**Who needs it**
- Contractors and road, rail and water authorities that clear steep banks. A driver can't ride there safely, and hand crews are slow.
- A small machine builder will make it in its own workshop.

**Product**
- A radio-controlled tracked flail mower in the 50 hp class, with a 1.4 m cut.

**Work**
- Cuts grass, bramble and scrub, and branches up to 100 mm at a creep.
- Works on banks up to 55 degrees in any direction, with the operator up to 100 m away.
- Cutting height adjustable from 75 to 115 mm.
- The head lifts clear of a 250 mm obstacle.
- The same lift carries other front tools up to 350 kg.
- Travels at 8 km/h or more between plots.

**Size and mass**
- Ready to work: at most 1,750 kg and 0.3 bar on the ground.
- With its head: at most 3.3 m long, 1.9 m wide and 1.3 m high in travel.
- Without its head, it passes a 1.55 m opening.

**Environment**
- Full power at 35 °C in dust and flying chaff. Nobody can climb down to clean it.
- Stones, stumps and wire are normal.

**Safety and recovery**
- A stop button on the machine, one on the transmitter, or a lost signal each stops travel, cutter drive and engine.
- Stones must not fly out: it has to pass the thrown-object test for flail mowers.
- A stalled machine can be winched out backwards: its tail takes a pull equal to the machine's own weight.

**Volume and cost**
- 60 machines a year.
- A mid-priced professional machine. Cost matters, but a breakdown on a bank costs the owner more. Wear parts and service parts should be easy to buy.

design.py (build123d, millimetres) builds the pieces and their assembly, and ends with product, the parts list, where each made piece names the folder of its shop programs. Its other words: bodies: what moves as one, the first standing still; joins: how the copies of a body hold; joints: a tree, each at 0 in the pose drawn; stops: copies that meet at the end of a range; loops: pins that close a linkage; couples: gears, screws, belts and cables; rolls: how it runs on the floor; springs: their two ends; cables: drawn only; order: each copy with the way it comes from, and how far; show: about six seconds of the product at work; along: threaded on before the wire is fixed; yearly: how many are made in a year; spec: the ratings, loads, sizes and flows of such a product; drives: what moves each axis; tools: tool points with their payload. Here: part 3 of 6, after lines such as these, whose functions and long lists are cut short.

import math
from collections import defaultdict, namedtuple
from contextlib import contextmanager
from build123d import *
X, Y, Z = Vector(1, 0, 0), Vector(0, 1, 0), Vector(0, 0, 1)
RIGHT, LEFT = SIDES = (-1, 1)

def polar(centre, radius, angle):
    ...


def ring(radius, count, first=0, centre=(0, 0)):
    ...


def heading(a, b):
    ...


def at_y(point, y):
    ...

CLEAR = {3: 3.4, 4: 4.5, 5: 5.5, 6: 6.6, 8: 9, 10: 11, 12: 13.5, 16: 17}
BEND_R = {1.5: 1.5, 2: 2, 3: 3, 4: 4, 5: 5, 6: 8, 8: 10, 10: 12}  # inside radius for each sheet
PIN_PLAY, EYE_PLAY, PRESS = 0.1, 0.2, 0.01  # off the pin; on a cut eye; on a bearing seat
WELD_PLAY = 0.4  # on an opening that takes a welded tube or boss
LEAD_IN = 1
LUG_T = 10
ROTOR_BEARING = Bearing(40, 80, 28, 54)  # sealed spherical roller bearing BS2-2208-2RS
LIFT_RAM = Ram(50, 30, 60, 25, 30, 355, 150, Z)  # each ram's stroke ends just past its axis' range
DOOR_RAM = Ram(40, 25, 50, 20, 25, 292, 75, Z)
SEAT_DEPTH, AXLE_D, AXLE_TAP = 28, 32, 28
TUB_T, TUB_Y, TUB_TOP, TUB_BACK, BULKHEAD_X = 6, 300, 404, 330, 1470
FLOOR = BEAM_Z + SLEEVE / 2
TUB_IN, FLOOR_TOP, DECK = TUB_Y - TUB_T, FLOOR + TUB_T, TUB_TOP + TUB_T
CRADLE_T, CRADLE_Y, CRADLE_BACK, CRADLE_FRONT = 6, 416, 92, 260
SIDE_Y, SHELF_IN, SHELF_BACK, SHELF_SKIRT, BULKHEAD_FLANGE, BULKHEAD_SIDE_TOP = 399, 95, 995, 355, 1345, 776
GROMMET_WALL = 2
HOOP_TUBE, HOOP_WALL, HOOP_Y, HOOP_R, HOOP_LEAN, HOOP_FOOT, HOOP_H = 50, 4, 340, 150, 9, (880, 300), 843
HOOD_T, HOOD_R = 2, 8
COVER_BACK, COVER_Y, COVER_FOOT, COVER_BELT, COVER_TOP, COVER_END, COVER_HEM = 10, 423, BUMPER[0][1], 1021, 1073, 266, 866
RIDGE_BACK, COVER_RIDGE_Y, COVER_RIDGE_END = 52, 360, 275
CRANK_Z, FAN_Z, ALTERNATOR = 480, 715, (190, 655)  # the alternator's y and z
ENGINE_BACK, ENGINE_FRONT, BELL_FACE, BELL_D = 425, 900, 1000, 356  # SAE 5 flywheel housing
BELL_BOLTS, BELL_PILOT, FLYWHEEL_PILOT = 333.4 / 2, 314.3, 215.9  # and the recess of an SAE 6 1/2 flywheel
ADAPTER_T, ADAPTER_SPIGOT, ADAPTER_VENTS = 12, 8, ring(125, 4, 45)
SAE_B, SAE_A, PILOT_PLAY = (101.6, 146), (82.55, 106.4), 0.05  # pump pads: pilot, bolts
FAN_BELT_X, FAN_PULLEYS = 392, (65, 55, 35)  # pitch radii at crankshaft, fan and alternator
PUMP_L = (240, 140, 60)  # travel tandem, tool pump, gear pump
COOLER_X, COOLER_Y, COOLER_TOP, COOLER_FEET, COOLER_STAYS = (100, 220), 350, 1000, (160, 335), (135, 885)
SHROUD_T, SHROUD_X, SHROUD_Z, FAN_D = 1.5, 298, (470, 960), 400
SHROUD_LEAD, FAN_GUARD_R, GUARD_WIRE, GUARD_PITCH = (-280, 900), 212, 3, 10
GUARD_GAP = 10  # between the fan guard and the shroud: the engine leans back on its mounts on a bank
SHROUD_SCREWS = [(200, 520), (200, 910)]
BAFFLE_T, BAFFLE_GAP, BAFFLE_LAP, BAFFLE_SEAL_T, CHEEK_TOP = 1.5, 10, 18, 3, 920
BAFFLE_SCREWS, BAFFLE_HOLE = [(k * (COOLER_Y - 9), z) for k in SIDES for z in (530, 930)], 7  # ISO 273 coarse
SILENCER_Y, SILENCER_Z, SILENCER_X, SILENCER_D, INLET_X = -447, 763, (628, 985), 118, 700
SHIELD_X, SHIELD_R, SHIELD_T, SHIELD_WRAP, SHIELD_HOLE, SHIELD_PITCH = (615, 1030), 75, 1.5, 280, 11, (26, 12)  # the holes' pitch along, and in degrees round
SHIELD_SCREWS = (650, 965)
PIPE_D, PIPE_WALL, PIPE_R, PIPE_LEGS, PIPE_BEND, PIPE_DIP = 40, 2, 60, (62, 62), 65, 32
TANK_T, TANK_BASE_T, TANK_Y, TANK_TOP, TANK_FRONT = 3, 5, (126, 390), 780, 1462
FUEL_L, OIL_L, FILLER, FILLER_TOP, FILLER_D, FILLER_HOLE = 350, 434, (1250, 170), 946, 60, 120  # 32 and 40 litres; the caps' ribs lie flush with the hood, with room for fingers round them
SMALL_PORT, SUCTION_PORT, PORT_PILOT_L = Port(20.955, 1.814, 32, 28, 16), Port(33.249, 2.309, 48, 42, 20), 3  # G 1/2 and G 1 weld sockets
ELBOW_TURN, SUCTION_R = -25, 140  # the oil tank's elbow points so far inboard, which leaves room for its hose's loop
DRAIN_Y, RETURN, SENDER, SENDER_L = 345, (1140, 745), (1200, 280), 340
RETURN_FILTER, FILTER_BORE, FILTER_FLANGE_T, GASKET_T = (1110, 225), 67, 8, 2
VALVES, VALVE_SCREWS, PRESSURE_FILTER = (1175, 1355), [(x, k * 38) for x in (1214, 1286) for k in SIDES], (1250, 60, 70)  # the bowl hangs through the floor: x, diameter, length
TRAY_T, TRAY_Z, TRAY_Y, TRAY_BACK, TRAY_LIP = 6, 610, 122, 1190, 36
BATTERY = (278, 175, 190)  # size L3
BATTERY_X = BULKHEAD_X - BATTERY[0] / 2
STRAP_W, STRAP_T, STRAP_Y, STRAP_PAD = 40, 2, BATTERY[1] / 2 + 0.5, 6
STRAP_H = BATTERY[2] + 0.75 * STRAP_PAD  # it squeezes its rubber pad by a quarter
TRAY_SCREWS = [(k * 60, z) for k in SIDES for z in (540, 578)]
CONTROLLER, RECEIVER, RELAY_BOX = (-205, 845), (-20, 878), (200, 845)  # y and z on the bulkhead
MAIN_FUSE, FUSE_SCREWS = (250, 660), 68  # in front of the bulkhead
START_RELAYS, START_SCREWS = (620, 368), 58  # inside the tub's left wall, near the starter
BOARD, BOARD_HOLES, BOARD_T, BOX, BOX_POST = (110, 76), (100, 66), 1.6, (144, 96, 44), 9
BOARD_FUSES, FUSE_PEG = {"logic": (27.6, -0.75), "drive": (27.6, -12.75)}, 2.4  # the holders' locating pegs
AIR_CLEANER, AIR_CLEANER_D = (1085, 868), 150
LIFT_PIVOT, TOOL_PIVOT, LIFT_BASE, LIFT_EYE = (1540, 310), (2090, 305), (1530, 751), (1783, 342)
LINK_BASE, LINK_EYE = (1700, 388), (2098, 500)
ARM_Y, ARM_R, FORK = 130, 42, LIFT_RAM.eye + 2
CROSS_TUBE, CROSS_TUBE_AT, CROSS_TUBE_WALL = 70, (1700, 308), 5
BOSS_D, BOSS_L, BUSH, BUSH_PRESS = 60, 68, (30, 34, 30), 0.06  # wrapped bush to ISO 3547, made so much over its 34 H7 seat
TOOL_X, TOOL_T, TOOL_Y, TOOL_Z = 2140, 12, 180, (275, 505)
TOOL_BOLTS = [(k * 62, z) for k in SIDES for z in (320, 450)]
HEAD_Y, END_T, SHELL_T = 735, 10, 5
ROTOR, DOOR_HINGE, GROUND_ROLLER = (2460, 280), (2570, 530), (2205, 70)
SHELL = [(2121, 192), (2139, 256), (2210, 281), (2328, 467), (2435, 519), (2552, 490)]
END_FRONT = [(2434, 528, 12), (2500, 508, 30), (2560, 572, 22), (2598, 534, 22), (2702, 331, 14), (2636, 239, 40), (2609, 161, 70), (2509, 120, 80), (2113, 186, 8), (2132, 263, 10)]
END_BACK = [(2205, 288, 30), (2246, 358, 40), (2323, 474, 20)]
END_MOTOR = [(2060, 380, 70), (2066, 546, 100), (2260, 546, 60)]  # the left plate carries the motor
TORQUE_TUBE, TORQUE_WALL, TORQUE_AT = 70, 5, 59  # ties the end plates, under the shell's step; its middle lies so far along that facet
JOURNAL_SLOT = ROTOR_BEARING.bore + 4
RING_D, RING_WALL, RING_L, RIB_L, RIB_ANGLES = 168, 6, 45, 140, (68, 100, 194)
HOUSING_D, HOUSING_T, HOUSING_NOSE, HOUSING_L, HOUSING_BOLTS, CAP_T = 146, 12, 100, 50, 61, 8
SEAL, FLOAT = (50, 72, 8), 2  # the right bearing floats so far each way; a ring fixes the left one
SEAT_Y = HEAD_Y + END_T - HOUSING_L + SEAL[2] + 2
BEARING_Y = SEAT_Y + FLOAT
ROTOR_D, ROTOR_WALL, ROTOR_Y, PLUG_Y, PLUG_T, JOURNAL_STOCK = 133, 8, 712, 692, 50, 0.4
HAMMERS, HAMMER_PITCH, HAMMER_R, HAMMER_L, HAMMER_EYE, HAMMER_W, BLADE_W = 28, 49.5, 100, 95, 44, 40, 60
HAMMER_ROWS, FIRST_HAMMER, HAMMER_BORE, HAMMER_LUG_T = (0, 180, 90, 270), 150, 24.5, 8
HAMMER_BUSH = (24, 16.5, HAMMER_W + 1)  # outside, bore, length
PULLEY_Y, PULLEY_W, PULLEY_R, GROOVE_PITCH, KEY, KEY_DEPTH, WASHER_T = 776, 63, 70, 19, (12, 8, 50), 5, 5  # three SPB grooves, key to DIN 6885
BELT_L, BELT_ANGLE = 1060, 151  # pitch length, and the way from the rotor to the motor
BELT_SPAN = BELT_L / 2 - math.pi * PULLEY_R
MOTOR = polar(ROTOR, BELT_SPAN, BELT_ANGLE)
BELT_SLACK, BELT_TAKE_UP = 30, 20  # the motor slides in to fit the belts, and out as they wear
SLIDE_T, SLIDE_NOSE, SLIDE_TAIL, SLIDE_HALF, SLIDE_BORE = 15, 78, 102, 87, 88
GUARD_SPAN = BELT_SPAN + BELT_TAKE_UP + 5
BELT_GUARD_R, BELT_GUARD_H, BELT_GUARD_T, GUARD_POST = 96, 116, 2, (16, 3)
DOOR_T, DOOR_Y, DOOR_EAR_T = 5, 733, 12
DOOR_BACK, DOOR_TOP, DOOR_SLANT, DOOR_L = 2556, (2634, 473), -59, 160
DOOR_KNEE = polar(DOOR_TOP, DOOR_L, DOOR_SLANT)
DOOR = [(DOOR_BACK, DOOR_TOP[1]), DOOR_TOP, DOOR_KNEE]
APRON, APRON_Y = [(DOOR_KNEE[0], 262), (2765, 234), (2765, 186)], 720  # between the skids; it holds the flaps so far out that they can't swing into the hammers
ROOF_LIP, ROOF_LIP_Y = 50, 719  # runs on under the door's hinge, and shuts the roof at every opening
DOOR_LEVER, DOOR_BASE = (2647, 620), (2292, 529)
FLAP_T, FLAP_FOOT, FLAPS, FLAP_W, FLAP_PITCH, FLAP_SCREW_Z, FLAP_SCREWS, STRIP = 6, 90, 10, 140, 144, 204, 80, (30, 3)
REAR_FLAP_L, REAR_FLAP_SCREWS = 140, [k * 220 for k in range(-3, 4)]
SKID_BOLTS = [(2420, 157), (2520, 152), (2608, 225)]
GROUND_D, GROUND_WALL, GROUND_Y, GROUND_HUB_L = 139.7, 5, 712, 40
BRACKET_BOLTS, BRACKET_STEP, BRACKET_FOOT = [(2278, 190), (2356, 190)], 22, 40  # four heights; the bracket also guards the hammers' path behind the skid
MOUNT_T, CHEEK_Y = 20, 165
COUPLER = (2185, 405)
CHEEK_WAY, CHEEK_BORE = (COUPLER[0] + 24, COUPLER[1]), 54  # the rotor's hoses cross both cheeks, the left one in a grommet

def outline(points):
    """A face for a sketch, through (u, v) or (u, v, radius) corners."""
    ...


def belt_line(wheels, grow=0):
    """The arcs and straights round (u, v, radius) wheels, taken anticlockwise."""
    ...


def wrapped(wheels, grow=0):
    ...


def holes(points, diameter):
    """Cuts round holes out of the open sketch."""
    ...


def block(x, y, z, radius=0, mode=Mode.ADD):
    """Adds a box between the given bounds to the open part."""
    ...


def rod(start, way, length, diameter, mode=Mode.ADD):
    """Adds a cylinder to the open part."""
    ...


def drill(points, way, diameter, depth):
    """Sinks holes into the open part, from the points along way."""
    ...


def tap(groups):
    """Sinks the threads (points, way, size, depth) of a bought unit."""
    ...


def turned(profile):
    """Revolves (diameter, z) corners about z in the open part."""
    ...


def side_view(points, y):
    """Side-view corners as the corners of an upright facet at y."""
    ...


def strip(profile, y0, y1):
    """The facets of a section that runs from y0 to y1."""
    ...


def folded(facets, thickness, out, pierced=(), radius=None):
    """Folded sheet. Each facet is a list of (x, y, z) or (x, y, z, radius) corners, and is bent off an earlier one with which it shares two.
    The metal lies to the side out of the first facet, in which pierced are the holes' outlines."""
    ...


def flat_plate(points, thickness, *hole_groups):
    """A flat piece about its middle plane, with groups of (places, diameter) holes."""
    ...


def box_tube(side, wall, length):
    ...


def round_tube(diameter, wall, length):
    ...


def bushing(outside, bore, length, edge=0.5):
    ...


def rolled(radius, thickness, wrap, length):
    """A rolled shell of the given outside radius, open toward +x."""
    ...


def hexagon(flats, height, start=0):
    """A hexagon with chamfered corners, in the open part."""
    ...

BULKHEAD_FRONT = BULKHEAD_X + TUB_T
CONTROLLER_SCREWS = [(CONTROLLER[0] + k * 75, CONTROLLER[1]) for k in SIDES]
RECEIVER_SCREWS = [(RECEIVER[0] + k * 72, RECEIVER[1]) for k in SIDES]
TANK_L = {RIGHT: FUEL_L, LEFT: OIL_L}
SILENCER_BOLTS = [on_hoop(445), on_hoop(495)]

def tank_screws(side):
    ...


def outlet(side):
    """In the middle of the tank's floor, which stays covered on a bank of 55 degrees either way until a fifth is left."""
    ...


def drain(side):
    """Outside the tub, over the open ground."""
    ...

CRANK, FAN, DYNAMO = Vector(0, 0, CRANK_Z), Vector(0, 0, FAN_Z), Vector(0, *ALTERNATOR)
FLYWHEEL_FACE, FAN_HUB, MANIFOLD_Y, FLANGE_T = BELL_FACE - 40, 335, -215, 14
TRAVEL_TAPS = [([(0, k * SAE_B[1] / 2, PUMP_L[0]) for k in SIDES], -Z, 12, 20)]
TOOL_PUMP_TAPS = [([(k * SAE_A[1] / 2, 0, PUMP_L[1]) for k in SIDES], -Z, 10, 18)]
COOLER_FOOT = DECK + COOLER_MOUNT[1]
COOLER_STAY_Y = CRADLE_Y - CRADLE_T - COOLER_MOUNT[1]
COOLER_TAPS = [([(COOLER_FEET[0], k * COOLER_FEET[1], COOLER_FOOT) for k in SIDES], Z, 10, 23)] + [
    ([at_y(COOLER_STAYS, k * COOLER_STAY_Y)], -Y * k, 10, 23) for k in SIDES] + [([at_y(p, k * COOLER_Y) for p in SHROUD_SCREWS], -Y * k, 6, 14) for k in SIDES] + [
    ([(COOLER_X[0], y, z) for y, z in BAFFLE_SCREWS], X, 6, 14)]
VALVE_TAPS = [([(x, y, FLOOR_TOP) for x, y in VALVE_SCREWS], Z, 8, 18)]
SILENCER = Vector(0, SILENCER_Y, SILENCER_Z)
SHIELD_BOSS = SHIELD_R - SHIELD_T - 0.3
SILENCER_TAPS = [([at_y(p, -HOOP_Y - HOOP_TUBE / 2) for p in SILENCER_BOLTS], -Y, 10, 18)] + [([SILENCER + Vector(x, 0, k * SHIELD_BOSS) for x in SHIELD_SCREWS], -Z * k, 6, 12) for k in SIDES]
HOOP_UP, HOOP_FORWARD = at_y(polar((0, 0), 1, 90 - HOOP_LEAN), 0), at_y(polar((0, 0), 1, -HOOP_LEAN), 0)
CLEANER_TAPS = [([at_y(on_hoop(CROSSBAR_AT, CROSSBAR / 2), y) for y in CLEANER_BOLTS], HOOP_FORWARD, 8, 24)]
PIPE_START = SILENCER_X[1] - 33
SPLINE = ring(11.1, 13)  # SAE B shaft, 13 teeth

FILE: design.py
def make_fan_belt():
    return v_belt([(0, CRANK_Z, FAN_PULLEYS[0]), (*ALTERNATOR, FAN_PULLEYS[2]), (0, FAN_Z, FAN_PULLEYS[1])], 12.7, 10, 2.8)


def make_injection_pump():
    with BuildPart() as pump:
        block((560, 790), (-135, -205), (440, 530), 8)
        rod((ENGINE_BACK + 20, -170, 490), X, 120, 60)
        rod((640, -218, 500), X, 110, 34)  # stop solenoid
        rod((650, -210, 462), X, 130, 18)
        for k in range(4):  # delivery valves and the pipes to the injectors
            rod((590 + 32 * k, -175, 528), Z, 36, 20)
            rod((590 + 32 * k, -175, 560), Vector(-0.35 + 0.12 * k, 0.36, 1), 150, 7)
        block((770, 832), (-190, -238), (465, 500), 4)  # throttle actuator and its lever
        block((786, 826), (-232, -240), (480, 592), 3)
        rod((806, -238, 570), -Y, 8, 18)
    return pump.part


def make_fuel_filter():
    with BuildPart() as canister:
        rod((770, -190, 610), Z, 82, 84)
        fillet(canister.edges().filter_by(GeomType.CIRCLE), 8)
        block((750, 790), (-95, -200), (690, 708), 3)
    return canister.part


def make_fan():
    """Blades that an actuator in the hub turns over, to blow the screen clean."""
    with BuildPart() as fan:  # z runs forward, the spindle's face is at 0
        turned([(0, -8), (72, -8), (72, -66), (150, -66), (160, -56), (160, -14), (150, 0), (0, 0)])
        rod((0, 0, -8), -Z, 58, 20)  # slip ring of the actuator's lead
        for k in range(7):
            sections = [Rot(0, 0, k * 360 / 7) * Pos(r, 0, -38) * Rot(twist, 0, 0) * (Plane.YZ * outline([(-w, -2), (w, -2), (w, 2), (-w, 2)])) for r, w, twist in ((70, 28, 42), (FAN_D / 2 - 6, 46, 24))]
            loft(sections, ruled=True)
        drill([(u, v, 0) for u, v in ring(25, 4, 45)], -Z, CLEAR[8], 8)
    return fan.part


def make_fan_guard():
    """The engine's wire basket in front of the fan; z runs forward from its face, x to the left."""
    depth, radii = FAN_HUB + 4 - SHROUD_X - GUARD_GAP, range(FAN_GUARD_R, 40, -GUARD_PITCH)
    with BuildPart() as basket:
        with BuildSketch(Plane.XZ):
            with Locations(*[(r, GUARD_WIRE / 2) for r in radii], *[(FAN_GUARD_R, -z) for z in range(9, depth, GUARD_PITCH)]):
                Rectangle(GUARD_WIRE, GUARD_WIRE)
        revolve(axis=Axis.Z)
        spoke = Plane.XZ.offset(-2) * outline([(radii[-1], 1), (FAN_GUARD_R, 1), (FAN_GUARD_R, -depth), (FAN_GUARD_R + 4, -depth), (FAN_GUARD_R + 4, 6), (radii[-1], 6)])
        add([Rot(0, 0, angle) * Solid.extrude(spoke, -Y * 4) for angle in range(0, 360, 45)])
        for u, v in [polar((0, 0), 106, angle) for angle in (135, 225)]:  # stays to the engine, outside the belt's loop
            rod((u, v, 4), Z, ENGINE_BACK + (10 if v > 0 else 5) - FAN_HUB - 8, 10)
    return basket.part


def make_coupling():
    with BuildPart() as coupling:
        turned([(0, 0), (FLYWHEEL_PILOT - PILOT_PLAY, 0), (FLYWHEEL_PILOT - PILOT_PLAY, 8), (170, 8), (150, 22), (70, 22), (70, 38), (0, 38)])
        extrude(outline(SPLINE), amount=38, dir=Z, mode=Mode.SUBTRACT)
        drill([(u, v, 0) for u, v in ring(100, 6)], Z, CLEAR[8], 8)
    return coupling.part


def pump_disc(spigot):
    """z runs forward from the housing's face."""
    with BuildPart() as disc:
        turned([(0, -ADAPTER_SPIGOT), (spigot, -ADAPTER_SPIGOT), *([(spigot, 0), (BELL_D, 0)] if spigot < BELL_D else []), (BELL_D, ADAPTER_T), (0, ADAPTER_T)])
        for places, diameter in (([(0, 0)], SAE_B[0] + PILOT_PLAY), (ring(BELL_BOLTS, 8, 22.5) + ADAPTER_VENTS, CLEAR[10]), (ring(SAE_B[1] / 2, 2), 12)):
            drill([(u, v, ADAPTER_T) for u, v in places], -Z, diameter, ADAPTER_T + ADAPTER_SPIGOT)
    return disc.part


def make_pump_adapter():
    """From the SAE 5 housing, whose register takes its spigot, to an SAE B pad."""
    return pump_disc(BELL_PILOT - PILOT_PLAY)


def pump_flange(pad, size, turn):
    """A two-bolt SAE flange on z = 0 with its pilot behind, in the open part."""
    pilot, bolts = pad
    extrude(Rot(0, 0, turn) * wrapped([(bolts / 2, 0, 14), (0, 0.1, pilot / 2 + 6), (-bolts / 2, 0, 14), (0, -0.1, pilot / 2 + 6)]), amount=FLANGE_T, dir=Z)
    rod((0, 0, 0), -Z, 6, pilot)
    drill([(u, v, 0) for u, v in ring(bolts / 2, 2, turn)], Z, CLEAR[size], FLANGE_T)


def make_travel_pump():
    with BuildPart() as pump:
        pump_flange(SAE_B, 12, 0)
        block((-56, 56), (-62, 62), (FLANGE_T - 4, PUMP_L[0] - 10), 10)
        block((-56, 56), (-88, 88), (PUMP_L[0] - 26, PUMP_L[0]), 3)
        for z in (70, 165):  # a servo with two solenoids on each section
            block((-26, 26), (55, 104), (z - 34, z + 34), 4)
            rod((-58, 84, z), X, 116, 32)
        drill([(0, 0, -10)], Z, 30.1, PUMP_L[0] - 10)
        drill([(0, 0, 29.9)], Z, 70.1, 170.2)
        drill([(0, 0, PUMP_L[0])], -Z, SAE_B[0] + PILOT_PLAY, 8)
        tap(TRAVEL_TAPS)
    return pump.part


def make_pump_shaft():
    with BuildPart() as shaft:
        rod((0, 0, -8), Z, PUMP_L[0] - 12.1, 30)
        rod((0, 0, 30), Z, 170, 70)  # the two cylinder blocks
        extrude(outline(SPLINE), amount=41, dir=-Z)
    return shaft.part


def make_tool_pump():
    with BuildPart() as pump:
        pump_flange(SAE_B, 12, 90)
        block((-68, 68), (-56, 56), (FLANGE_T - 4, PUMP_L[1]), 6)
        rod((30, 50, 70), Y, 50, 34)
        drill([(0, 0, PUMP_L[1])], -Z, SAE_A[0] + PILOT_PLAY, 8)
        tap(TOOL_PUMP_TAPS)
    return pump.part


def make_gear_pump():
    with BuildPart() as pump:
        pump_flange(SAE_A, 10, 0)
        block((-38, 38), (-52, 46), (FLANGE_T - 4, PUMP_L[2]), 8)
    return pump.part


def make_valve_block():
    with BuildPart() as valves:
        block(VALVES, (-54, 54), (FLOOR_TOP, FLOOR_TOP + 12), 2)
        block((VALVES[0] + 26, VALVES[1] - 26), (-50, 50), (FLOOR_TOP + 6, FLOOR_TOP + 86), 3)
        for k in range(4):  # spread, lift, pitch, door
            rod((VALVES[0] + 42 + 32 * k, -84, FLOOR_TOP + 66), Y, 168, 30)
        x, diameter, length = PRESSURE_FILTER
        rod((x, 0, FLOOR_TOP), -Z, length, diameter)
        rod((x, 0, FLOOR_TOP - length), -Z, 10, 24)
        tap(VALVE_TAPS)
    return valves.part


def make_cooler():
    with BuildPart() as cooler:
        block((COOLER_X[0] + 8, COOLER_X[1] - 8), (10 - COOLER_Y, COOLER_Y - 10), (COOLER_FOOT + 30, COOLER_TOP - 30))
        for z in (COOLER_FOOT, COOLER_TOP - 50):  # header tanks
            block(COOLER_X, (-COOLER_Y, COOLER_Y), (z, z + 50))
        for y in (-COOLER_Y, 90, COOLER_Y - 18):  # water to the right of the middle bar, oil to the left
            block(COOLER_X, (y, y + 18), (COOLER_FOOT, COOLER_TOP))
        rod(at_y(COOLER_STAYS, -COOLER_STAY_Y), Y, COOLER_STAY_Y - COOLER_Y + 2, 50)
        rod(at_y(COOLER_STAYS, COOLER_STAY_Y), -Y, COOLER_STAY_Y - COOLER_Y + 2, 50)
        rod((160, -220, COOLER_TOP), Z, 24, 52)  # pressure cap
        tap(COOLER_TAPS)
    return cooler.part


def make_fan_shroud():
    (low, high), x, notch = SHROUD_Z, SHROUD_X - SHROUD_T, 5
    corner = lambda k, j: [(x, k * COOLER_Y, (low + notch, high - notch)[j]), (x, k * (COOLER_Y - notch), (low + notch, high - notch)[j]), (x, k * (COOLER_Y - notch), (low, high)[j])]
    face = corner(-1, 0) + corner(1, 0)[::-1] + corner(1, 1) + corner(-1, 1)[::-1]
    cheeks = [side_view([(x, low + notch), (x, high - notch), (COOLER_X[1] - 36, high - notch, 6), (COOLER_X[1] - 36, low + notch, 6)], k * COOLER_Y) for k in SIDES]
    lids = [strip([(x, z), (COOLER_X[1], z)], notch - COOLER_Y, COOLER_Y - notch)[0] for z in SHROUD_Z]
    with BuildPart() as shroud:
        add(folded([face] + cheeks + lids, SHROUD_T, X))
        drill([FAN + X * x], X, FAN_D + 16, SHROUD_T)
        drill([(x, *SHROUD_LEAD)], X, 12, SHROUD_T)
        for k in SIDES:
            drill([at_y(p, k * COOLER_Y) for p in SHROUD_SCREWS], Y * k, CLEAR[6], SHROUD_T)
    return shroud.part


def cooler_wall(gap):
    """(y, z) corners round the cooler, so far inside the cradle and the cover."""
    cheek, side, foot, slant = CRADLE_Y - CRADLE_T - gap, COVER_Y - gap, DECK + gap, 0.4 * gap
    half = [(cheek, foot, BEND_R[CRADLE_T]), (cheek, CHEEK_TOP + 1 + gap), (side, CHEEK_TOP + 1 + gap), (side, COVER_BELT - slant, HOOD_R), (COVER_RIDGE_Y - slant, COVER_TOP - gap, HOOD_R)]
    return half + [(-y, *rest) for y, *rest in reversed(half)]


def make_cooler_baffle():
    """With its seal it parts the fresh air behind the cooler from the fan's hot side."""
    with BuildPart() as baffle:
        with BuildSketch():
            add(outline(cooler_wall(BAFFLE_GAP)))
            with Locations((0, (COOLER_FOOT + COOLER_TOP) / 2)):
                RectangleRounded(2 * COOLER_Y - 36, COOLER_TOP - COOLER_FOOT - 100, 10, mode=Mode.SUBTRACT)
            holes(BAFFLE_SCREWS, BAFFLE_HOLE)
        extrude(amount=-BAFFLE_T)
    return baffle.part


def make_baffle_seal():
    with BuildPart() as seal:
        with BuildSketch():
            add(outline(cooler_wall(0)))
            add(outline(cooler_wall(BAFFLE_GAP + BAFFLE_LAP)), mode=Mode.SUBTRACT)
        extrude(amount=-BAFFLE_SEAL_T)
    return seal.part


def make_air_cleaner():
    with BuildPart() as cleaner:
        rod(at_y(AIR_CLEANER, -150), Y, 290, AIR_CLEANER_D)
        fillet(cleaner.edges().filter_by(GeomType.CIRCLE), 10)
        rod(at_y(AIR_CLEANER, -110), Y, 14, AIR_CLEANER_D + 10)
        rod(at_y(AIR_CLEANER, 105) + Z * 26, -X, 84, 48)  # outlet
        for foot in CLEANER_TAPS[0][0]:
            rod(foot, HOOP_FORWARD, 80, 30)
        tap(CLEANER_TAPS)
    return cleaner.part


def make_silencer():
    with BuildPart() as silencer:
        rod(SILENCER + X * SILENCER_X[0], X, SILENCER_X[1] - SILENCER_X[0], SILENCER_D)
        fillet(silencer.edges().filter_by(GeomType.CIRCLE), 8)
        rod((INLET_X, MANIFOLD_Y, SILENCER_Z), -Y, MANIFOLD_Y - SILENCER_Y, 48)
        for k in range(7):  # the band clamp and the bellows
            rod((INLET_X, MANIFOLD_Y - 4 - 20 * k, SILENCER_Z), -Y, 12, 58)
        block((SILENCER_BOLTS[0][0] - 16, SILENCER_BOLTS[1][0] + 16), (-HOOP_Y - HOOP_TUBE / 2, SILENCER_Y + 30), (SILENCER_BOLTS[0][1] - 12, SILENCER_BOLTS[1][1] + 12))
        for x in SHIELD_SCREWS:
            rod(SILENCER + Vector(x, 0, -SHIELD_BOSS), Z, 2 * SHIELD_BOSS, 13)
        drill([(INLET_X, MANIFOLD_Y, SILENCER_Z)], -Y, 44.1, 26)
        drill([SILENCER + X * PIPE_START], X, PIPE_D + 0.2, 40)
        tap(SILENCER_TAPS)
    return silencer.part


def shield_holes():
    """(along, degrees from the opening, diameter): the perforation, with plain bands for the four screws."""
    rows = range(-int((SHIELD_WRAP / 2 - 10) / SHIELD_PITCH[1]), int((SHIELD_WRAP / 2 - 10) / SHIELD_PITCH[1]) + 1)
    screws = [x - SHIELD_X[0] for x in SHIELD_SCREWS]
    mesh = [(70 + (k + row % 2 / 2) * SHIELD_PITCH[0], 180 + row * SHIELD_PITCH[1], SHIELD_HOLE) for row in rows for k in range(13)]
    return [hole for hole in mesh if abs(hole[0] - screws[1]) > 16] + [(z, angle, CLEAR[6]) for z in screws for angle in (90, 270)]


def make_heat_shield():
    with BuildPart() as shield:
        add(rolled(SHIELD_R, SHIELD_T, SHIELD_WRAP, SHIELD_X[1] - SHIELD_X[0]))
        add([Solid.make_cylinder(d / 2, 6, Plane((*polar((0, 0), SHIELD_R - 4, angle), z), z_dir=(*polar((0, 0), 1, angle), 0))) for z, angle, d in shield_holes()], mode=Mode.SUBTRACT)
    return shield.part


def make_shield_cap():
    with BuildPart() as cap:
        with BuildSketch():
            Circle(SHIELD_R)
            for v in range(-51, 52, 17):
                with Locations((0, v)):
                    SlotOverall(2 * math.sqrt(63 ** 2 - v * v) - 6, 9, mode=Mode.SUBTRACT)
        extrude(amount=-SHIELD_T)
    return cap.part


def make_tailpipe():
    """Starts along +z and bends toward +x."""
    corner = PIPE_LEGS[0] + PIPE_R * math.tan(math.radians(PIPE_BEND / 2))
    with BuildPart() as pipe:
        with BuildLine(Plane.XZ):
            FilletPolyline((0, 0), (0, corner), polar((0, corner), corner - PIPE_LEGS[0] + PIPE_LEGS[1], 90 - PIPE_BEND), radius=PIPE_R)
        with BuildSketch():
            Circle(PIPE_D / 2)
            Circle(PIPE_D / 2 - PIPE_WALL, mode=Mode.SUBTRACT)
        sweep()
    return pipe.part


# ================================================================ tanks
TANK_FLOOR = DECK + TANK_BASE_T
ELBOW_DROP, ELBOW_TAIL, TAIL_L = 34, 70, 36
ELBOW_WAY = Vector(*polar((0, 0), 1, ELBOW_TURN))
FILTER_Z = TANK_TOP + FILTER_FLANGE_T + 0.8 * GASKET_T  # the gasket is squeezed by a fifth
FILTER_SCREWS = [(RETURN_FILTER[0], RETURN_FILTER[1] + k * 50) for k in SIDES]


def tank_shell(side):
    """The top and the inner wall."""
    back, (near, far) = TANK_FRONT - TANK_L[side], [side * y for y in TANK_Y]
    wall = [(back, TANK_FLOOR), (TANK_FRONT, TANK_FLOOR), (TANK_FRONT, TANK_TOP), (back, TANK_TOP)]
    with BuildPart() as shell:
        add(folded(strip(wall[2:], near, far) + [side_view(wall, near)], TANK_T, -Z))
        drill([(FILLER[0], side * FILLER[1], TANK_TOP)], -Z, FILLER_D - 8, TANK_T)
        drill([(SENDER[0], side * SENDER[1], TANK_TOP)], -Z, SMALL_PORT.pilot + WELD_PLAY, TANK_T)
        drill([at_y(RETURN, near)], Y * side, SMALL_PORT.pilot + WELD_PLAY, TANK_T)
        if side == LEFT:
            drill([(*RETURN_FILTER, TANK_TOP)], -Z, FILTER_BORE + 4, TANK_T)
    return shell.part


def make_fuel_tank_shell():
    return tank_shell(RIGHT)


def make_oil_tank_shell():
    return tank_shell(LEFT)


def tank_base(side):
    back, foot = TANK_FRONT - TANK_L[side], abs(tank_screws(side)[-1][1])
    edge = [(back - 1, SHELF_IN + 4, 6), (TANK_FRONT + 1, SHELF_IN + 4, 6), (TANK_FRONT + 1, TANK_Y[1] + 1), (back - 30, TANK_Y[1] + 1, 6), (back - 30, foot - 25, 6), (back - 1, foot - 25, 6)]
    return flat_plate([(x, side * y, *r) for x, y, *r in edge], TANK_BASE_T, (tank_screws(side), CLEAR[6]),
                      ([outlet(side)], (SUCTION_PORT if side == LEFT else SMALL_PORT).pilot + WELD_PLAY), ([drain(side)], SMALL_PORT.pilot + WELD_PLAY))


def make_fuel_tank_base():
    return tank_base(RIGHT)


def make_oil_tank_base():
    return tank_base(LEFT)


def tank_wall(side):
    """The outer wall and the two ends."""
    back, top, near, far = TANK_FRONT - TANK_L[side], TANK_TOP - TANK_T, side * (TANK_Y[0] + TANK_T), side * TANK_Y[1]
    wall = side_view([(back, TANK_FLOOR), (TANK_FRONT, TANK_FLOOR), (TANK_FRONT, top), (back, top)], far)
    with BuildPart() as walls:
        add(folded([wall] + [[(x, far, TANK_FLOOR), (x, far, top), (x, near, top, BEND_R[TANK_T]), (x, near, TANK_FLOOR)] for x in (back, TANK_FRONT)], TANK_T, -Y * side))
    return walls.part


def make_fuel_tank_wall():
    return tank_wall(RIGHT)


def make_oil_tank_wall():
    return tank_wall(LEFT)


def weld_socket(port):
    """Threaded through; z runs out of the tank's wall, in which its pilot lies."""
    with BuildPart() as socket:
        turned([(port.thread, -PORT_PILOT_L), (port.pilot, -PORT_PILOT_L), (port.pilot, 0), (port.outside, 0), (port.outside, port.length - 1), (port.outside - 2, port.length), (port.thread, port.length)])
    return socket.part


def make_tank_socket():
    return weld_socket(SMALL_PORT)


def make_suction_socket():
    return weld_socket(SUCTION_PORT)


def port_stud(port, flats):
    """A hexagon on z = 0 with its thread below, in the open part."""
    hexagon(flats, 9)
    rod((0, 0, 0), -Z, port.length - 2, port.thread)


def barbs(start, way, bore):
    """A tail for a hose of that bore, in the open part."""
    rod(start, way, TAIL_L, bore)
    for k in (1, 2, 3):
        rod(Vector(start) + way * (TAIL_L - 8 * k), way, 3, bore + 1)


def make_hose_tail(bore):
    with BuildPart() as tail:
        port_stud(SMALL_PORT, 27)
        barbs((0, 0, 9), Z, bore)
        drill([(0, 0, -SMALL_PORT.length)], Z, bore - 3, 80)
    return tail.part


def make_suction_elbow():
    """Its tail points along +x."""
    with BuildPart() as elbow:
        port_stud(SUCTION_PORT, 41)
        rod((0, 0, 0), Z, ELBOW_DROP + 19, 38)
        rod((0, 0, ELBOW_DROP), X, ELBOW_TAIL - TAIL_L, 36)
        barbs((ELBOW_TAIL - TAIL_L, 0, ELBOW_DROP), X, 32)
        drill([(0, 0, -SUCTION_PORT.length)], Z, 27, SUCTION_PORT.length + ELBOW_DROP + 14)
        drill([(0, 0, ELBOW_DROP)], X, 26, ELBOW_TAIL)
    return elbow.part


def make_drain_plug():
    with BuildPart() as plug:
        port_stud(SMALL_PORT, 27)
    return plug.part


def make_level_sender():
    with BuildPart() as sender:
        port_stud(SMALL_PORT, 27)
        rod((0, 0, 9), Z, 14, 20)
        rod((0, 0, 0), -Z, SENDER_L + SMALL_PORT.length, 16)
    return sender.part


def filter_face():
    return wrapped([(0, -50, 12), (0.1, 0, 43), (0, 50, 12), (-0.1, 0, 43)])


def make_filter_flange():
    """Seal-welded inside and out; the tank's top closes its threads from below."""
    return flat_plate(filter_face(), FILTER_FLANGE_T, ([(0, 0)], FILTER_BORE), (ring(50, 2, 90), 6))


def make_filter_gasket():
    return flat_plate(filter_face(), GASKET_T, ([(0, 0)], FILTER_BORE), (ring(50, 2, 90), CLEAR[6]))


def make_filler_neck():
    return round_tube(FILLER_D, 4, FILLER_TOP - TANK_TOP)


def make_filler_cap():
    with BuildPart() as cap:
        turned([(FILLER_D, -14), (FILLER_D + 14, -14), (FILLER_D + 14, 6), (FILLER_D + 6, 10), (0, 10), (0, 0), (FILLER_D, 0)])
        block((-32, 32), (-5, 5), (8, 24), 3)
    return cap.part


def make_return_filter():
    with BuildPart() as element:
        extrude(filter_face(), amount=8, dir=Z)
        turned([(0, -170), (66, -170), (66, 0), (74, 0), (74, 44), (30, 52), (30, 60), (0, 60)])
        drill([(0, k * 50, 0) for k in SIDES], Z, CLEAR[6], 8)
    return element.part


# ================================================================ electrics
STRAP_SCREWS = [(BATTERY_X, k * (TRAY_Y - 11)) for k in SIDES]
LID_SCREWS = [(k * (BOX[0] / 2 - 6), j * (BOX[1] / 2 - 6)) for k in SIDES for j in SIDES]
BOARD_SCREWS = [(k * BOARD_HOLES[0] / 2, j * BOARD_HOLES[1] / 2) for k in SIDES for j in SIDES]
BOX_TAPS = [([(u, v, BOX[2]) for u, v in LID_SCREWS], -Z, 4, 12), ([(u, v, BOX_POST) for u, v in BOARD_SCREWS], -Z, 3, 7.5)]
TERMINALS = [(BATTERY[0] / 2 * k * 0.8, -BATTERY[1] * 0.33) for k in SIDES]


def make_battery_tray():
    flange = [(BULKHEAD_X, k * y, z) for k, y, z in ((-1, TRAY_Y, TRAY_Z), (1, TRAY_Y, TRAY_Z), (1, TRAY_Y, 560), (1, 74, 524), (-1, 74, 524), (-1, TRAY_Y, 560))]
    with BuildPart() as tray:
        add(folded(strip([(BULKHEAD_X, TRAY_Z), (TRAY_BACK, TRAY_Z), (TRAY_BACK, TRAY_Z + TRAY_LIP)], -TRAY_Y, TRAY_Y) + [flange], TRAY_T, -Z, radius=TRAY_T))
        drill([(BULKHEAD_X, y, z) for y, z in TRAY_SCREWS], -X, 6, TRAY_T)
        drill([(x, y, TRAY_Z) for x, y in STRAP_SCREWS], -Z, 6, TRAY_T)
    return tray.part


def make_battery():
    long, wide, high = BATTERY
    with BuildPart() as battery:
        block((-long / 2, long / 2), (-wide / 2, wide / 2), (0, high), 4)
        for x, y in TERMINALS:
            block((x - 26, x + 40) if x > 0 else (x - 40, x + 26), (y - 40, y + 26), (high - 20, high), mode=Mode.SUBTRACT)
            rod((x, y, high - 20), Z, 19, 18)
    return battery.part


def make_battery_strap():
    half = [(TRAY_Y, 0), (STRAP_Y, 0), (STRAP_Y, STRAP_H)]
    section = half + [(-y, z) for y, z in reversed(half)]
    with BuildPart() as strap:  # x runs across the battery
        add(folded(strip(section, -STRAP_W / 2, STRAP_W / 2), STRAP_T, Z))
        drill([(y, 0, 0) for _, y in STRAP_SCREWS], Z, CLEAR[6], STRAP_T)
    return strap.part


def make_strap_pad():
    return flat_plate([(i * STRAP_W / 2, j * (STRAP_Y - 8), 4) for i, j in ((-1, -1), (1, -1), (1, 1), (-1, 1))], STRAP_PAD)


def make_main_fuse():
    """z runs forward from the bulkhead, and its two screw holes lie along y."""
    with BuildPart() as holder:
        block((-11, 11), (-FUSE_SCREWS / 2 - 8, FUSE_SCREWS / 2 + 8), (0, 5), 2)
        block((-11, 11), (-26, 26), (0, 24), 3)
        drill([(0, k * FUSE_SCREWS / 2, 0) for k in SIDES], Z, CLEAR[6], 5)
    return holder.part


def sealed_unit(size, screws):
    """A potted case with two ears and a keyed plug on its face, in the open part."""
    long, high, deep = size
    block((-long / 2, long / 2), (-high / 2, high / 2), (0, deep), 5)
    block((-screws - 9, screws + 9), (-12, 12), (0, 5))
    block((-30, 30), (-14, 14), (deep - 4, deep + 12), 2)
    drill([(k * screws, 0, 0) for k in SIDES], Z, CLEAR[6], 5)


def make_controller():
    with BuildPart() as controller:
        sealed_unit((130, 104, 40), CONTROLLER_SCREWS[1][0] - CONTROLLER[0])
    return controller.part


def make_receiver():
    with BuildPart() as receiver:
        sealed_unit((124, 64, 36), RECEIVER_SCREWS[1][0] - RECEIVER[0])
    return receiver.part


def make_start_relays():
    with BuildPart() as relays:
        sealed_unit((96, 60, 34), START_SCREWS)
    return relays.part


def make_relay_box():
    long, high, deep = BOX
    with BuildPart() as box:
        with BuildSketch():
            RectangleRounded(long, high, 6)
        extrude(amount=deep)
        block((3 - long / 2, long / 2 - 3), (3 - high / 2, high / 2 - 3), (3, deep), mode=Mode.SUBTRACT)
        for u, v in LID_SCREWS:
            rod((u, v, 0), Z, deep, 10)
        for u, v in BOARD_SCREWS:
            rod((u, v, 0), Z, BOX_POST, 8)
        for k in SIDES:
            block((k * (long / 2 - 1), k * (long / 2 + 19)), (-12, 12), (0, 5))
        drill([(k * (long / 2 + 10), 0, 0) for k in SIDES], Z, CLEAR[6], 5)
        rod((long / 2 - 1, -22, 26), X, 8, 30)  # membrane grommet
        drill([(long / 2 - 4, -22, 26)], X, 24, 12)
        tap(BOX_TAPS)
    return box.part


def make_relay_lid():
    with BuildPart() as lid:
        with BuildSketch():
            RectangleRounded(*BOX[:2], 6)
            holes(LID_SCREWS, CLEAR[4])
        extrude(amount=3)
    return lid.part


def make_relay_board():
    with BuildPart() as board:
        with BuildSketch():
            Rectangle(*BOARD)
            holes(BOARD_SCREWS, 3.2)
            holes(BOARD_FUSES.values(), FUSE_PEG)
        extrude(amount=BOARD_T)
    return board.part


# ================================================================ lift
BOSS_LUGS = [k * ARM_Y + j * (BOSS_L / 2 + 1 + LUG_T / 2) for k in SIDES for j in SIDES]
MOUNT_X0 = TOOL_X + TOOL_T


def lug(root, low, high, eye, radius, pin):
    """A plate that stands off an upright face at x = root and ends round its eye."""
    tip = eye[0] + math.copysign(radius, eye[0] - root)
    return flat_plate([(root, low), (tip, eye[1] - radius, radius * 0.9), (tip, eye[1] + radius, radius * 0.9), (root, high)], LUG_T, ([eye], pin))

def make_lift_tower():
    """Carries an arm's pivot and its ram's foot, and takes their couple down to the shelf and the floor."""
    front, foot = LIFT_PIVOT[0] + 38, FLOOR + 4
    return flat_plate([(BULKHEAD_FRONT, foot), (front, foot, 34), (front, DECK + 60, 100), (LIFT_BASE[0] + 30, LIFT_BASE[1] + 30, 28), (BULKHEAD_FRONT, LIFT_BASE[1] + 46)],
                      LUG_T, ([LIFT_PIVOT], BUSH[0]), ([LIFT_BASE], LIFT_RAM.pin))


def make_tower_boss():
    return bushing(44, LIFT_RAM.pin + 2 * EYE_PLAY, (BOSS_L + 2 - FORK) / 2)


def make_lift_arm():
    with BuildPart() as arm:
        with BuildSketch():
            add(wrapped([(*LIFT_PIVOT, ARM_R), (*CROSS_TUBE_AT, 52), (*TOOL_PIVOT, ARM_R), (*LIFT_EYE, 34)]))
            holes([LIFT_PIVOT, TOOL_PIVOT], BOSS_D + WELD_PLAY)
            holes([LIFT_EYE], LIFT_RAM.pin)
            with Locations(CROSS_TUBE_AT):
                RectangleRounded(CROSS_TUBE + WELD_PLAY, CROSS_TUBE + WELD_PLAY, 2 * CROSS_TUBE_WALL, mode=Mode.SUBTRACT)
        extrude(amount=LUG_T / 2, both=True)
    return arm.part


def make_cross_tube():
    return box_tube(CROSS_TUBE, CROSS_TUBE_WALL, 2 * ARM_Y + BOSS_L)


def make_arm_boss():
    return bushing(BOSS_D, BUSH[1], BOSS_L, LEAD_IN)


def make_bush():
    return round_tube(BUSH[1] + BUSH_PRESS, (BUSH[1] + BUSH_PRESS - BUSH[0]) / 2, BUSH[2])


def make_link_lug():
    x, z = CROSS_TUBE_AT[0], CROSS_TUBE_AT[1] + CROSS_TUBE / 2
    return flat_plate([(x - 28, z), (x + 28, z), (x + 28, LINK_BASE[1] + 28, 26), (x - 28, LINK_BASE[1] + 28, 26)], LUG_T, ([LINK_BASE], LIFT_RAM.pin))


def tool_face():
    return [(-TOOL_Y, TOOL_Z[0], 8), (TOOL_Y, TOOL_Z[0], 8), (TOOL_Y, TOOL_Z[1], 30), (-TOOL_Y, TOOL_Z[1], 30)]


def make_tool_plate():
    return flat_plate(tool_face(), TOOL_T, (TOOL_BOLTS, CLEAR[16]))


def make_tool_lug():
    return lug(TOOL_X, TOOL_Z[0] + 2, TOOL_PIVOT[1] + 80, TOOL_PIVOT, 32, BUSH[0])


def make_top_lug():
    return lug(TOOL_X, LINK_EYE[1] - 90, LINK_EYE[1] + 22, LINK_EYE, 27, LIFT_RAM.pin)


# ================================================================ flail head
END_OUT = HEAD_Y + END_T
HOUSING_HOLES = ring(HOUSING_BOLTS, 4, 45)
MOTOR_BOLTS = ring(SAE_B[1] / 2, 2, BELT_ANGLE + 90, MOTOR)
GUARD_POSTS = [polar(ROTOR, BELT_SPAN / 2 + k * 36, BELT_ANGLE) for k in SIDES]
BELT_WAY = at_y(polar((0, 0), 1, BELT_ANGLE), 0)
DRAW_LUG = SLIDE_NOSE + BELT_TAKE_UP + 1
LIP_ANGLE = heading(*SHELL[:2])
LIP_SCREW = polar(SHELL[0], 26, LIP_ANGLE)
FLAP_Y = [(k - (FLAPS - 1) / 2) * FLAP_PITCH for k in range(FLAPS)]
FLAP = [(-FLAP_W / 2, FLAP_FOOT - FLAP_SCREW_Z, 8), (FLAP_W / 2, FLAP_FOOT - FLAP_SCREW_Z, 8), (FLAP_W / 2, 20), (-FLAP_W / 2, 20)]
FLAP_HOLES = [y + k * FLAP_SCREWS / 2 for y in FLAP_Y for k in SIDES]
COUPLER_SCREWS = [(COUPLER[0] + 18, COUPLER[1] + k * 42) for k in SIDES]
DOOR_FORK = DOOR_RAM.eye + 2
CAP_Y = END_OUT + HOUSING_T
STUB_END = {RIGHT: BEARING_Y + ROTOR_BEARING.width - 1, LEFT: PULLEY_Y + PULLEY_W - 1}
PLUG_D = ROTOR_D - 2 * ROTOR_WALL - WELD_PLAY


def on_shell(facet, length):
    """A point on the shell's outside, so far along a facet."""
    return polar(SHELL[facet], length, heading(SHELL[facet], SHELL[facet + 1]))


def under_shell(facet, length, depth=0):
    """A point so deep under the shell's inside."""
    return polar(on_shell(facet, length), SHELL_T + depth, heading(SHELL[facet], SHELL[facet + 1]) - 90)


def make_torque_tube():
    return box_tube(TORQUE_TUBE, TORQUE_WALL, 2 * HEAD_Y)


def make_shell_rib():
    """Under each mount cheek, it ties the shell's back to the torque tube, just outside the hammers' path."""
    front, corner = TORQUE_AT + TORQUE_TUBE / 2, 2 * TORQUE_WALL
    return flat_plate([under_shell(1, front, corner), under_shell(1, front, TORQUE_TUBE - corner), *[polar(ROTOR, HAMMER_R + HAMMER_L + 10, angle) for angle in (194, 178, 163)],
                       under_shell(2, 100, 4), under_shell(2, 100), under_shell(2, 22)], LUG_T)


def make_roof_lip():
    x, notch, inner = SHELL[-1][0], 12, DOOR_FORK / 2 - 2
    half = [(x, ROOF_LIP_Y), (x + ROOF_LIP, ROOF_LIP_Y, 4), (x + ROOF_LIP, inner + LUG_T + 4), (x + notch, inner + LUG_T + 4), (x + notch, inner), (x + ROOF_LIP, inner)]
    return flat_plate(half + [(u, -v, *r) for u, v, *r in reversed(half)], SHELL_T)  # notched for the door's levers


def make_head_shell():
    inward = at_y(polar((0, 0), 1, LIP_ANGLE - 90), 0)
    with BuildPart() as shell:
        add(folded(strip(SHELL, -HEAD_Y, HEAD_Y), SHELL_T, X))
        drill([at_y(LIP_SCREW, y) - inward for y in REAR_FLAP_SCREWS], inward, CLEAR[8], SHELL_T + 2)
    return shell.part


def end_plate(side):
    with BuildPart() as plate:
        with BuildSketch():
            add(outline(END_FRONT + (END_BACK if side == RIGHT else END_MOTOR)))
            holes([ROTOR], HOUSING_NOSE + 0.4)
            holes([DOOR_HINGE], 20 + EYE_PLAY)
            holes(ring(HOUSING_BOLTS, 4, 45, ROTOR) + SKID_BOLTS, 10)
            holes(BRACKET_BOLTS, 12)
            if side == LEFT:  # the rotor's long journal comes up through a slot; the motor slides to tension the belts
                with Locations((ROTOR[0], ROTOR[1] - 100)):
                    Rectangle(JOURNAL_SLOT, 200, mode=Mode.SUBTRACT)
                for place, width in [(MOTOR, SAE_B[0] + 0.4)] + [(p, CLEAR[12]) for p in MOTOR_BOLTS]:
                    with Locations(polar(place, (BELT_TAKE_UP - BELT_SLACK) / 2, BELT_ANGLE)):
                        SlotCenterToCenter(BELT_TAKE_UP + BELT_SLACK, width, BELT_ANGLE, mode=Mode.SUBTRACT)
                holes(GUARD_POSTS, 8)
        extrude(amount=END_T / 2, both=True)
    return plate.part


def make_end_plate_right():
    return end_plate(RIGHT)


def make_end_plate_left():
    return end_plate(LEFT)


def make_slot_filler():
    """Welded to the left skid, it shuts the journal's slot up to the bearing housing; the rotor's axis is at the origin."""
    half, foot = JOURNAL_SLOT / 2 - 0.5, 128 - ROTOR[1]
    with BuildPart() as filler:
        with BuildSketch():
            add(outline([(-half, foot, 4), (half, foot, 4), (half, -HOUSING_NOSE / 4), (-half, -HOUSING_NOSE / 4)]))
            holes([(0, 0)], HOUSING_NOSE + 1)
        extrude(amount=END_T / 2, both=True)
    return filler.part


def make_motor_slide():
    """The motor's bolts clamp it to the end plate from inside; x runs away from the rotor, where the draw screw pulls."""
    half = [(-SLIDE_TAIL, SLIDE_HALF, 10), (14, SLIDE_HALF, 14), (SLIDE_NOSE, 22, 10)]
    with BuildPart() as slide:
        add(flat_plate(half + [(u, -v, r) for u, v, r in reversed(half)], SLIDE_T, ([(0, 0)], SLIDE_BORE), (ring(SAE_B[1] / 2, 2, 90), 12)))
        drill([X * SLIDE_NOSE], -X, 8, SLIDE_NOSE - SLIDE_BORE / 2 + 1)
    return slide.part


def make_draw_lug():
    return flat_plate([(-20, -SLIDE_T / 2), (20, -SLIDE_T / 2), (10, SLIDE_T / 2 + 4, 4), (-10, SLIDE_T / 2 + 4, 4)], LUG_T, ([(0, 0)], CLEAR[8]))


def make_guard_ring():
    return round_tube(RING_D, RING_WALL, RING_L)


def make_guard_rib():
    return flat_plate([(0, 0), (RIB_L, 0), (RIB_L, 6), (8, RING_L - 3), (0, RING_L - 3)], LUG_T)


def make_mount_plate():
    return flat_plate(tool_face(), MOUNT_T, (TOOL_BOLTS, 16))


def make_mount_cheek():
    x = MOUNT_X0 + MOUNT_T
    return flat_plate([(x, TOOL_Z[0]), on_shell(1, 40), on_shell(1, 68), on_shell(2, 8), on_shell(2, 205), (x + 50, TOOL_Z[1] - 4, 40), (x, TOOL_Z[1] - 4)], LUG_T, (COUPLER_SCREWS, 8), ([CHEEK_WAY], CHEEK_BORE + 2 * GROMMET_WALL))


def make_door_ram_lug():
    return flat_plate([on_shell(2, 30), on_shell(2, 208), (DOOR_BASE[0] + 26, DOOR_BASE[1] + 26, 22), (DOOR_BASE[0] - 26, DOOR_BASE[1] + 26, 22)], LUG_T, ([DOOR_BASE], DOOR_RAM.pin + EYE_PLAY))


def make_door_saddle():
    """Carries the door's middle hinge."""
    x, z = DOOR_HINGE
    return flat_plate([on_shell(4, 14), on_shell(4, 112), (x + 24, z - 24, 20), (x + 24, z + 24, 22), (x - 30, z + 24, 30)], LUG_T, ([DOOR_HINGE], DOOR_RAM.pin + EYE_PLAY))


def make_bearing_housing():
    """z runs outward from the end plate's outer face."""
    seat, bore = SEAT_Y - END_OUT, ROTOR_BEARING.outside
    with BuildPart() as housing:
        turned([(SEAL[1] - 6, -HOUSING_L), (HOUSING_NOSE - 2, -HOUSING_L), (HOUSING_NOSE, 1 - HOUSING_L), (HOUSING_NOSE, 0), (HOUSING_D, 0), (HOUSING_D, HOUSING_T - 1), (HOUSING_D - 2, HOUSING_T),
                (bore + 2, HOUSING_T), (bore, HOUSING_T - 1), (bore, seat), (SEAL[1], seat), (SEAL[1], seat - SEAL[2]), (SEAL[1] - 6, seat - SEAL[2])])
        drill([(u, v, 0) for u, v in HOUSING_HOLES], Z, CLEAR[10], HOUSING_T)
    return housing.part


def make_locating_ring():
    return flat_plate(Face(Wire.make_circle(ROTOR_BEARING.outside / 2 - 0.3)), FLOAT, ([(0, 0)], SEAL[1]))


def bearing_cap(inside, gap=0):
    """z runs outward from the housing's face; its spigot ends so far from the outer ring."""
    reach, spigot = BEARING_Y + ROTOR_BEARING.width + gap - CAP_Y, ROTOR_BEARING.outside - 0.1
    with BuildPart() as cap:
        turned([(SEAL[1], reach), (spigot - 1, reach), (spigot, reach + 0.5), (spigot, 0), (HOUSING_D, 0), (HOUSING_D, CAP_T - 1), (HOUSING_D - 2, CAP_T), *inside])
        drill([(u, v, 0) for u, v in HOUSING_HOLES], Z, CLEAR[10], CAP_T)
    return cap.part


def make_closed_cap():
    return bearing_cap([(6, CAP_T), (6, 0), (SEAL[1], 0)], FLOAT)  # tapped for the grease nipple


def make_open_cap():
    return bearing_cap([(SEAL[0] + 2, CAP_T), (SEAL[0] + 2, 2), (SEAL[1], 2)])


def make_shaft_seal(seal):
    bore, outside, width = seal
    with BuildPart() as lip:
        turned([(bore, 0), (outside, 0), (outside, width), (outside - 4, width), (outside - 4, 2), (bore + 5, 2), (bore + 5, width - 2), (bore, width - 2)])
    return lip.part


def make_grease_nipple():
    with BuildPart() as nipple:
        hexagon(7, 3)
        turned([(0, -5.5), (6, -5.5), (6, 0), (4.5, 3), (4.5, 6), (6.5, 8), (4, 10.5), (0, 10.5)])
    return nipple.part


def make_rotor_tube():
    return round_tube(ROTOR_D, ROTOR_WALL, 2 * ROTOR_Y)


def rotor_stub(side, stock=0):
    """z runs outward from the plug's outer face. Journal and seal land keep their stock until the rotor is welded and straightened."""
    shoulder, end, journal, land = BEARING_Y - PLUG_Y, STUB_END[side] - PLUG_Y, ROTOR_BEARING.bore + PRESS, SEAL[0] + 2 * stock
    with BuildPart() as stub:
        turned([(0, -PLUG_T), (PLUG_D - 2, -PLUG_T), (PLUG_D, 1 - PLUG_T), (PLUG_D, 0), (land, 0), (land, shoulder - 1 - stock), (SEAL[0] - 2, shoulder),
                (journal + 2 * stock, shoulder), (journal + 2 * stock, end - 1 - stock), (journal - 2, end), (0, end)])
        drill([(0, 0, end)], -Z, 12, AXLE_TAP)
        if side == LEFT:
            with BuildSketch(Plane((journal / 2 + stock, 0, PULLEY_Y + PULLEY_W / 2 - PLUG_Y), x_dir=Z, z_dir=X)):
                SlotOverall(KEY[2], KEY[0])
            extrude(amount=-KEY_DEPTH - stock, mode=Mode.SUBTRACT)
    return stub.part


def make_idle_stub():
    return rotor_stub(RIGHT)


def make_drive_stub():
    return rotor_stub(LEFT)


def make_key():
    with BuildPart() as key:
        with BuildSketch():
            SlotOverall(KEY[2], KEY[0])
        extrude(amount=KEY[1])
    return key.part


def make_end_washer():
    return flat_plate(Face(Wire.make_circle(26)), WASHER_T, ([(0, 0)], CLEAR[12]))


def make_pulley_spacer():
    return bushing(SEAL[0], ROTOR_BEARING.bore + 0.1, PULLEY_Y - BEARING_Y - ROTOR_BEARING.width)


def make_hammer_lug():
    with BuildPart() as plate:  # the rotor's axis is at the origin
        with BuildSketch():
            add(outline([(40, -38), (HAMMER_R + 26, -22, 20), (HAMMER_R + 26, 22, 20), (40, 38)]))
            holes([(0, 0)], ROTOR_D)
            holes([(HAMMER_R, 0)], HAMMER_BUSH[1])
        extrude(amount=HAMMER_LUG_T / 2, both=True)
    return plate.part


def make_hammer_bush():
    """Clamped between two lugs; the hammer swings on it."""
    return bushing(*HAMMER_BUSH)


def make_hammer():
    """Hangs along +x from its eye; the edge leads toward +y."""
    with BuildPart() as hammer:
        with BuildSketch() as shank_side:
            Circle(HAMMER_EYE / 2)
            add(outline([(0, -18), (66, -16), (66, 2), (0, 14)]))
            fillet(shank_side.vertices().filter_by_position(Axis.X, 5, HAMMER_EYE / 2), 10)
        extrude(amount=HAMMER_W / 2, both=True)
        with BuildSketch():
            add(outline([(58, -17, 3), (84, -14, 8), (HAMMER_L - 3, 26), (HAMMER_L - 5, 27), (70, 6, 10), (58, 4, 3)]))
        extrude(amount=BLADE_W / 2, both=True)
        fillet(hammer.edges().filter_by_position(Axis.X, 57, 60).filter_by_position(Axis.Z, -HAMMER_W / 2, HAMMER_W / 2), 1)  # the blade's root
        drill([(0, 0, -HAMMER_W / 2)], Z, HAMMER_BORE, HAMMER_W)
    return hammer.part


def pulley(bore, keyway):
    grooves = [PULLEY_W / 2 + k * GROOVE_PITCH for k in (-1, 0, 1)]
    rim, root = 2 * PULLEY_R + 7, 2 * PULLEY_R - 28
    with BuildPart() as wheel:
        turned([(bore, 0), (rim, 0), *[p for z in grooves for p in ((rim, z - 8.15), (root, z - 1.78), (root, z + 1.78), (rim, z + 8.15))], (rim, PULLEY_W), (bore, PULLEY_W)])
        block((0, bore / 2 + 3.3), (-keyway / 2, keyway / 2), (0, PULLEY_W), mode=Mode.SUBTRACT)
    return wheel.part


def make_pulley():
    return pulley(ROTOR_BEARING.bore + PRESS, KEY[0])


def v_belt(wheels, width, height, pitch_depth):
    """An endless belt with 40 degree flanks, centred on z = 0."""
    line = belt_line(wheels)
    low = width / 2 - height * math.tan(math.radians(20))
    start, along = line[1].position_at(0), line[1].tangent_at(0)
    with BuildPart() as belt:
        section = Plane(start, x_dir=along.cross(Z), z_dir=along) * outline([(pitch_depth, -width / 2), (pitch_depth, width / 2), (pitch_depth - height, low), (pitch_depth - height, -low)])
        sweep(section, path=Wire(line[1:] + line[:1]))
    return belt.part


def make_rotor_belt():
    return v_belt([(0, 0, PULLEY_R), (BELT_SPAN, 0, PULLEY_R)], 16.3, 13, 3.5)


MOTOR_FLANGE, MOTOR_SHAFT_END = 18, STUB_END[LEFT] - HEAD_Y
MOTOR_SHAFT_TAPS = [([(0, 0, MOTOR_SHAFT_END)], -Z, 12, AXLE_TAP)]


def make_rotor_motor():
    """Axial-piston motor with a bearing nose for the belts' pull; SAE B flange at z = 0, the shaft toward +z."""
    with BuildPart() as motor:
        extrude(wrapped([(0, -SAE_B[1] / 2, 15), (58, 0, 2), (0, SAE_B[1] / 2, 15), (-58, 0, 2)]), amount=MOTOR_FLANGE, dir=-Z)
        turned([(0, -165), (100, -165), (116, -150), (116, 0), (SAE_B[0], 0), (SAE_B[0], 9), (84, 9), (76, 34), (0, 34)])
        block((-44, 44), (-52, 52), (-200, -160), 6)
        drill([(0, 0, -60)], Z, 50.1, 100)
        drill([(0, k * SAE_B[1] / 2, 0) for k in SIDES], -Z, CLEAR[12], MOTOR_FLANGE)
    return motor.part


def make_rotor_motor_shaft():
    seat, journal = PULLEY_Y - HEAD_Y, ROTOR_BEARING.bore + PRESS
    with BuildPart() as shaft:
        turned([(0, -59.9), (50, -59.9), (50, seat), (journal, seat), (journal, MOTOR_SHAFT_END), (0, MOTOR_SHAFT_END)])
        block((0, journal / 2 + 3), (-KEY[0] / 2, KEY[0] / 2), (seat + 6, seat + 6 + KEY[2]))  # its key
        tap(MOTOR_SHAFT_TAPS)
    return shaft.part


def make_belt_guard_rim():
    """Half of the rim: a U round one pulley, open toward +x."""
    with BuildPart() as rim:
        with BuildSketch():
            SlotCenterPoint((GUARD_SPAN / 2, 0), (0, 0), 2 * BELT_GUARD_R)
            SlotCenterPoint((GUARD_SPAN / 2, 0), (0, 0), 2 * (BELT_GUARD_R - BELT_GUARD_T), mode=Mode.SUBTRACT)
            with Locations((GUARD_SPAN / 2, 0)):
                Rectangle(GUARD_SPAN, GUARD_SPAN, align=(Align.MIN, Align.CENTER), mode=Mode.SUBTRACT)
        extrude(amount=BELT_GUARD_H)
    return rim.part


def make_belt_guard_lid():
    return flat_plate(wrapped([(0, 0, BELT_GUARD_R - 1), (GUARD_SPAN, 0, BELT_GUARD_R - 1)]), BELT_GUARD_T, ([(math.dist(ROTOR, p), 0) for p in GUARD_POSTS], CLEAR[8]))


def make_guard_post():
    return round_tube(*GUARD_POST, BELT_GUARD_H)


def make_door():
    taper = side_view([DOOR_KNEE], -DOOR_Y) + side_view(APRON[:1], -APRON_Y) + side_view(APRON[:1], APRON_Y) + side_view([DOOR_KNEE], DOOR_Y)
    with BuildPart() as door:
        add(folded(strip(DOOR, -DOOR_Y, DOOR_Y) + [taper] + strip(APRON, -APRON_Y, APRON_Y), DOOR_T, -Z))
        drill([(APRON[-1][0], y, FLAP_SCREW_Z) for y in FLAP_HOLES], -X, CLEAR[8], DOOR_T)
    return door.part


def make_door_ear():
    x, z = DOOR_HINGE
    return flat_plate([(x - 6, DOOR_TOP[1]), (DOOR_TOP[0] - 10, DOOR_TOP[1]), (x + 8, z + 26, 14), (x - 26, z + 8, 14)], DOOR_EAR_T, ([DOOR_HINGE], 12))


def make_door_sleeve():
    return bushing(20 - PIN_PLAY, CLEAR[12] - 1, END_OUT - DOOR_Y + 0.5)


def make_door_lever():
    (x, z), (tip_x, tip_z) = DOOR_HINGE, DOOR_LEVER
    return flat_plate([(x + 12, DOOR_TOP[1]), DOOR_TOP, polar(DOOR_TOP, 70, DOOR_SLANT), (2694, 520, 40), (tip_x + 26, tip_z + 26, 22), (tip_x - 22, tip_z + 26, 22), (x - 34, z - 2, 22)],
                      LUG_T, ([DOOR_HINGE, DOOR_LEVER], DOOR_RAM.pin + EYE_PLAY))


def make_front_flap():
    return flat_plate(FLAP, FLAP_T, (ring(FLAP_SCREWS / 2, 2), CLEAR[8]))


def clamp_strip(screws):
    end = max(screws) + 25
    return flat_plate([(-end, -STRIP[0] / 2, 4), (end, -STRIP[0] / 2, 4), (end, STRIP[0] / 2, 4), (-end, STRIP[0] / 2, 4)], STRIP[1], ([(y, 0) for y in screws], CLEAR[8]))


def make_front_strip():
    return clamp_strip(FLAP_HOLES)


def make_rear_strip():
    return clamp_strip(REAR_FLAP_SCREWS)


def make_rear_flap():
    return flat_plate([(-GROUND_Y, 16 - REAR_FLAP_L), (GROUND_Y, 16 - REAR_FLAP_L), (GROUND_Y, 16), (-GROUND_Y, 16)], FLAP_T, ([(y, 0) for y in REAR_FLAP_SCREWS], CLEAR[8]))
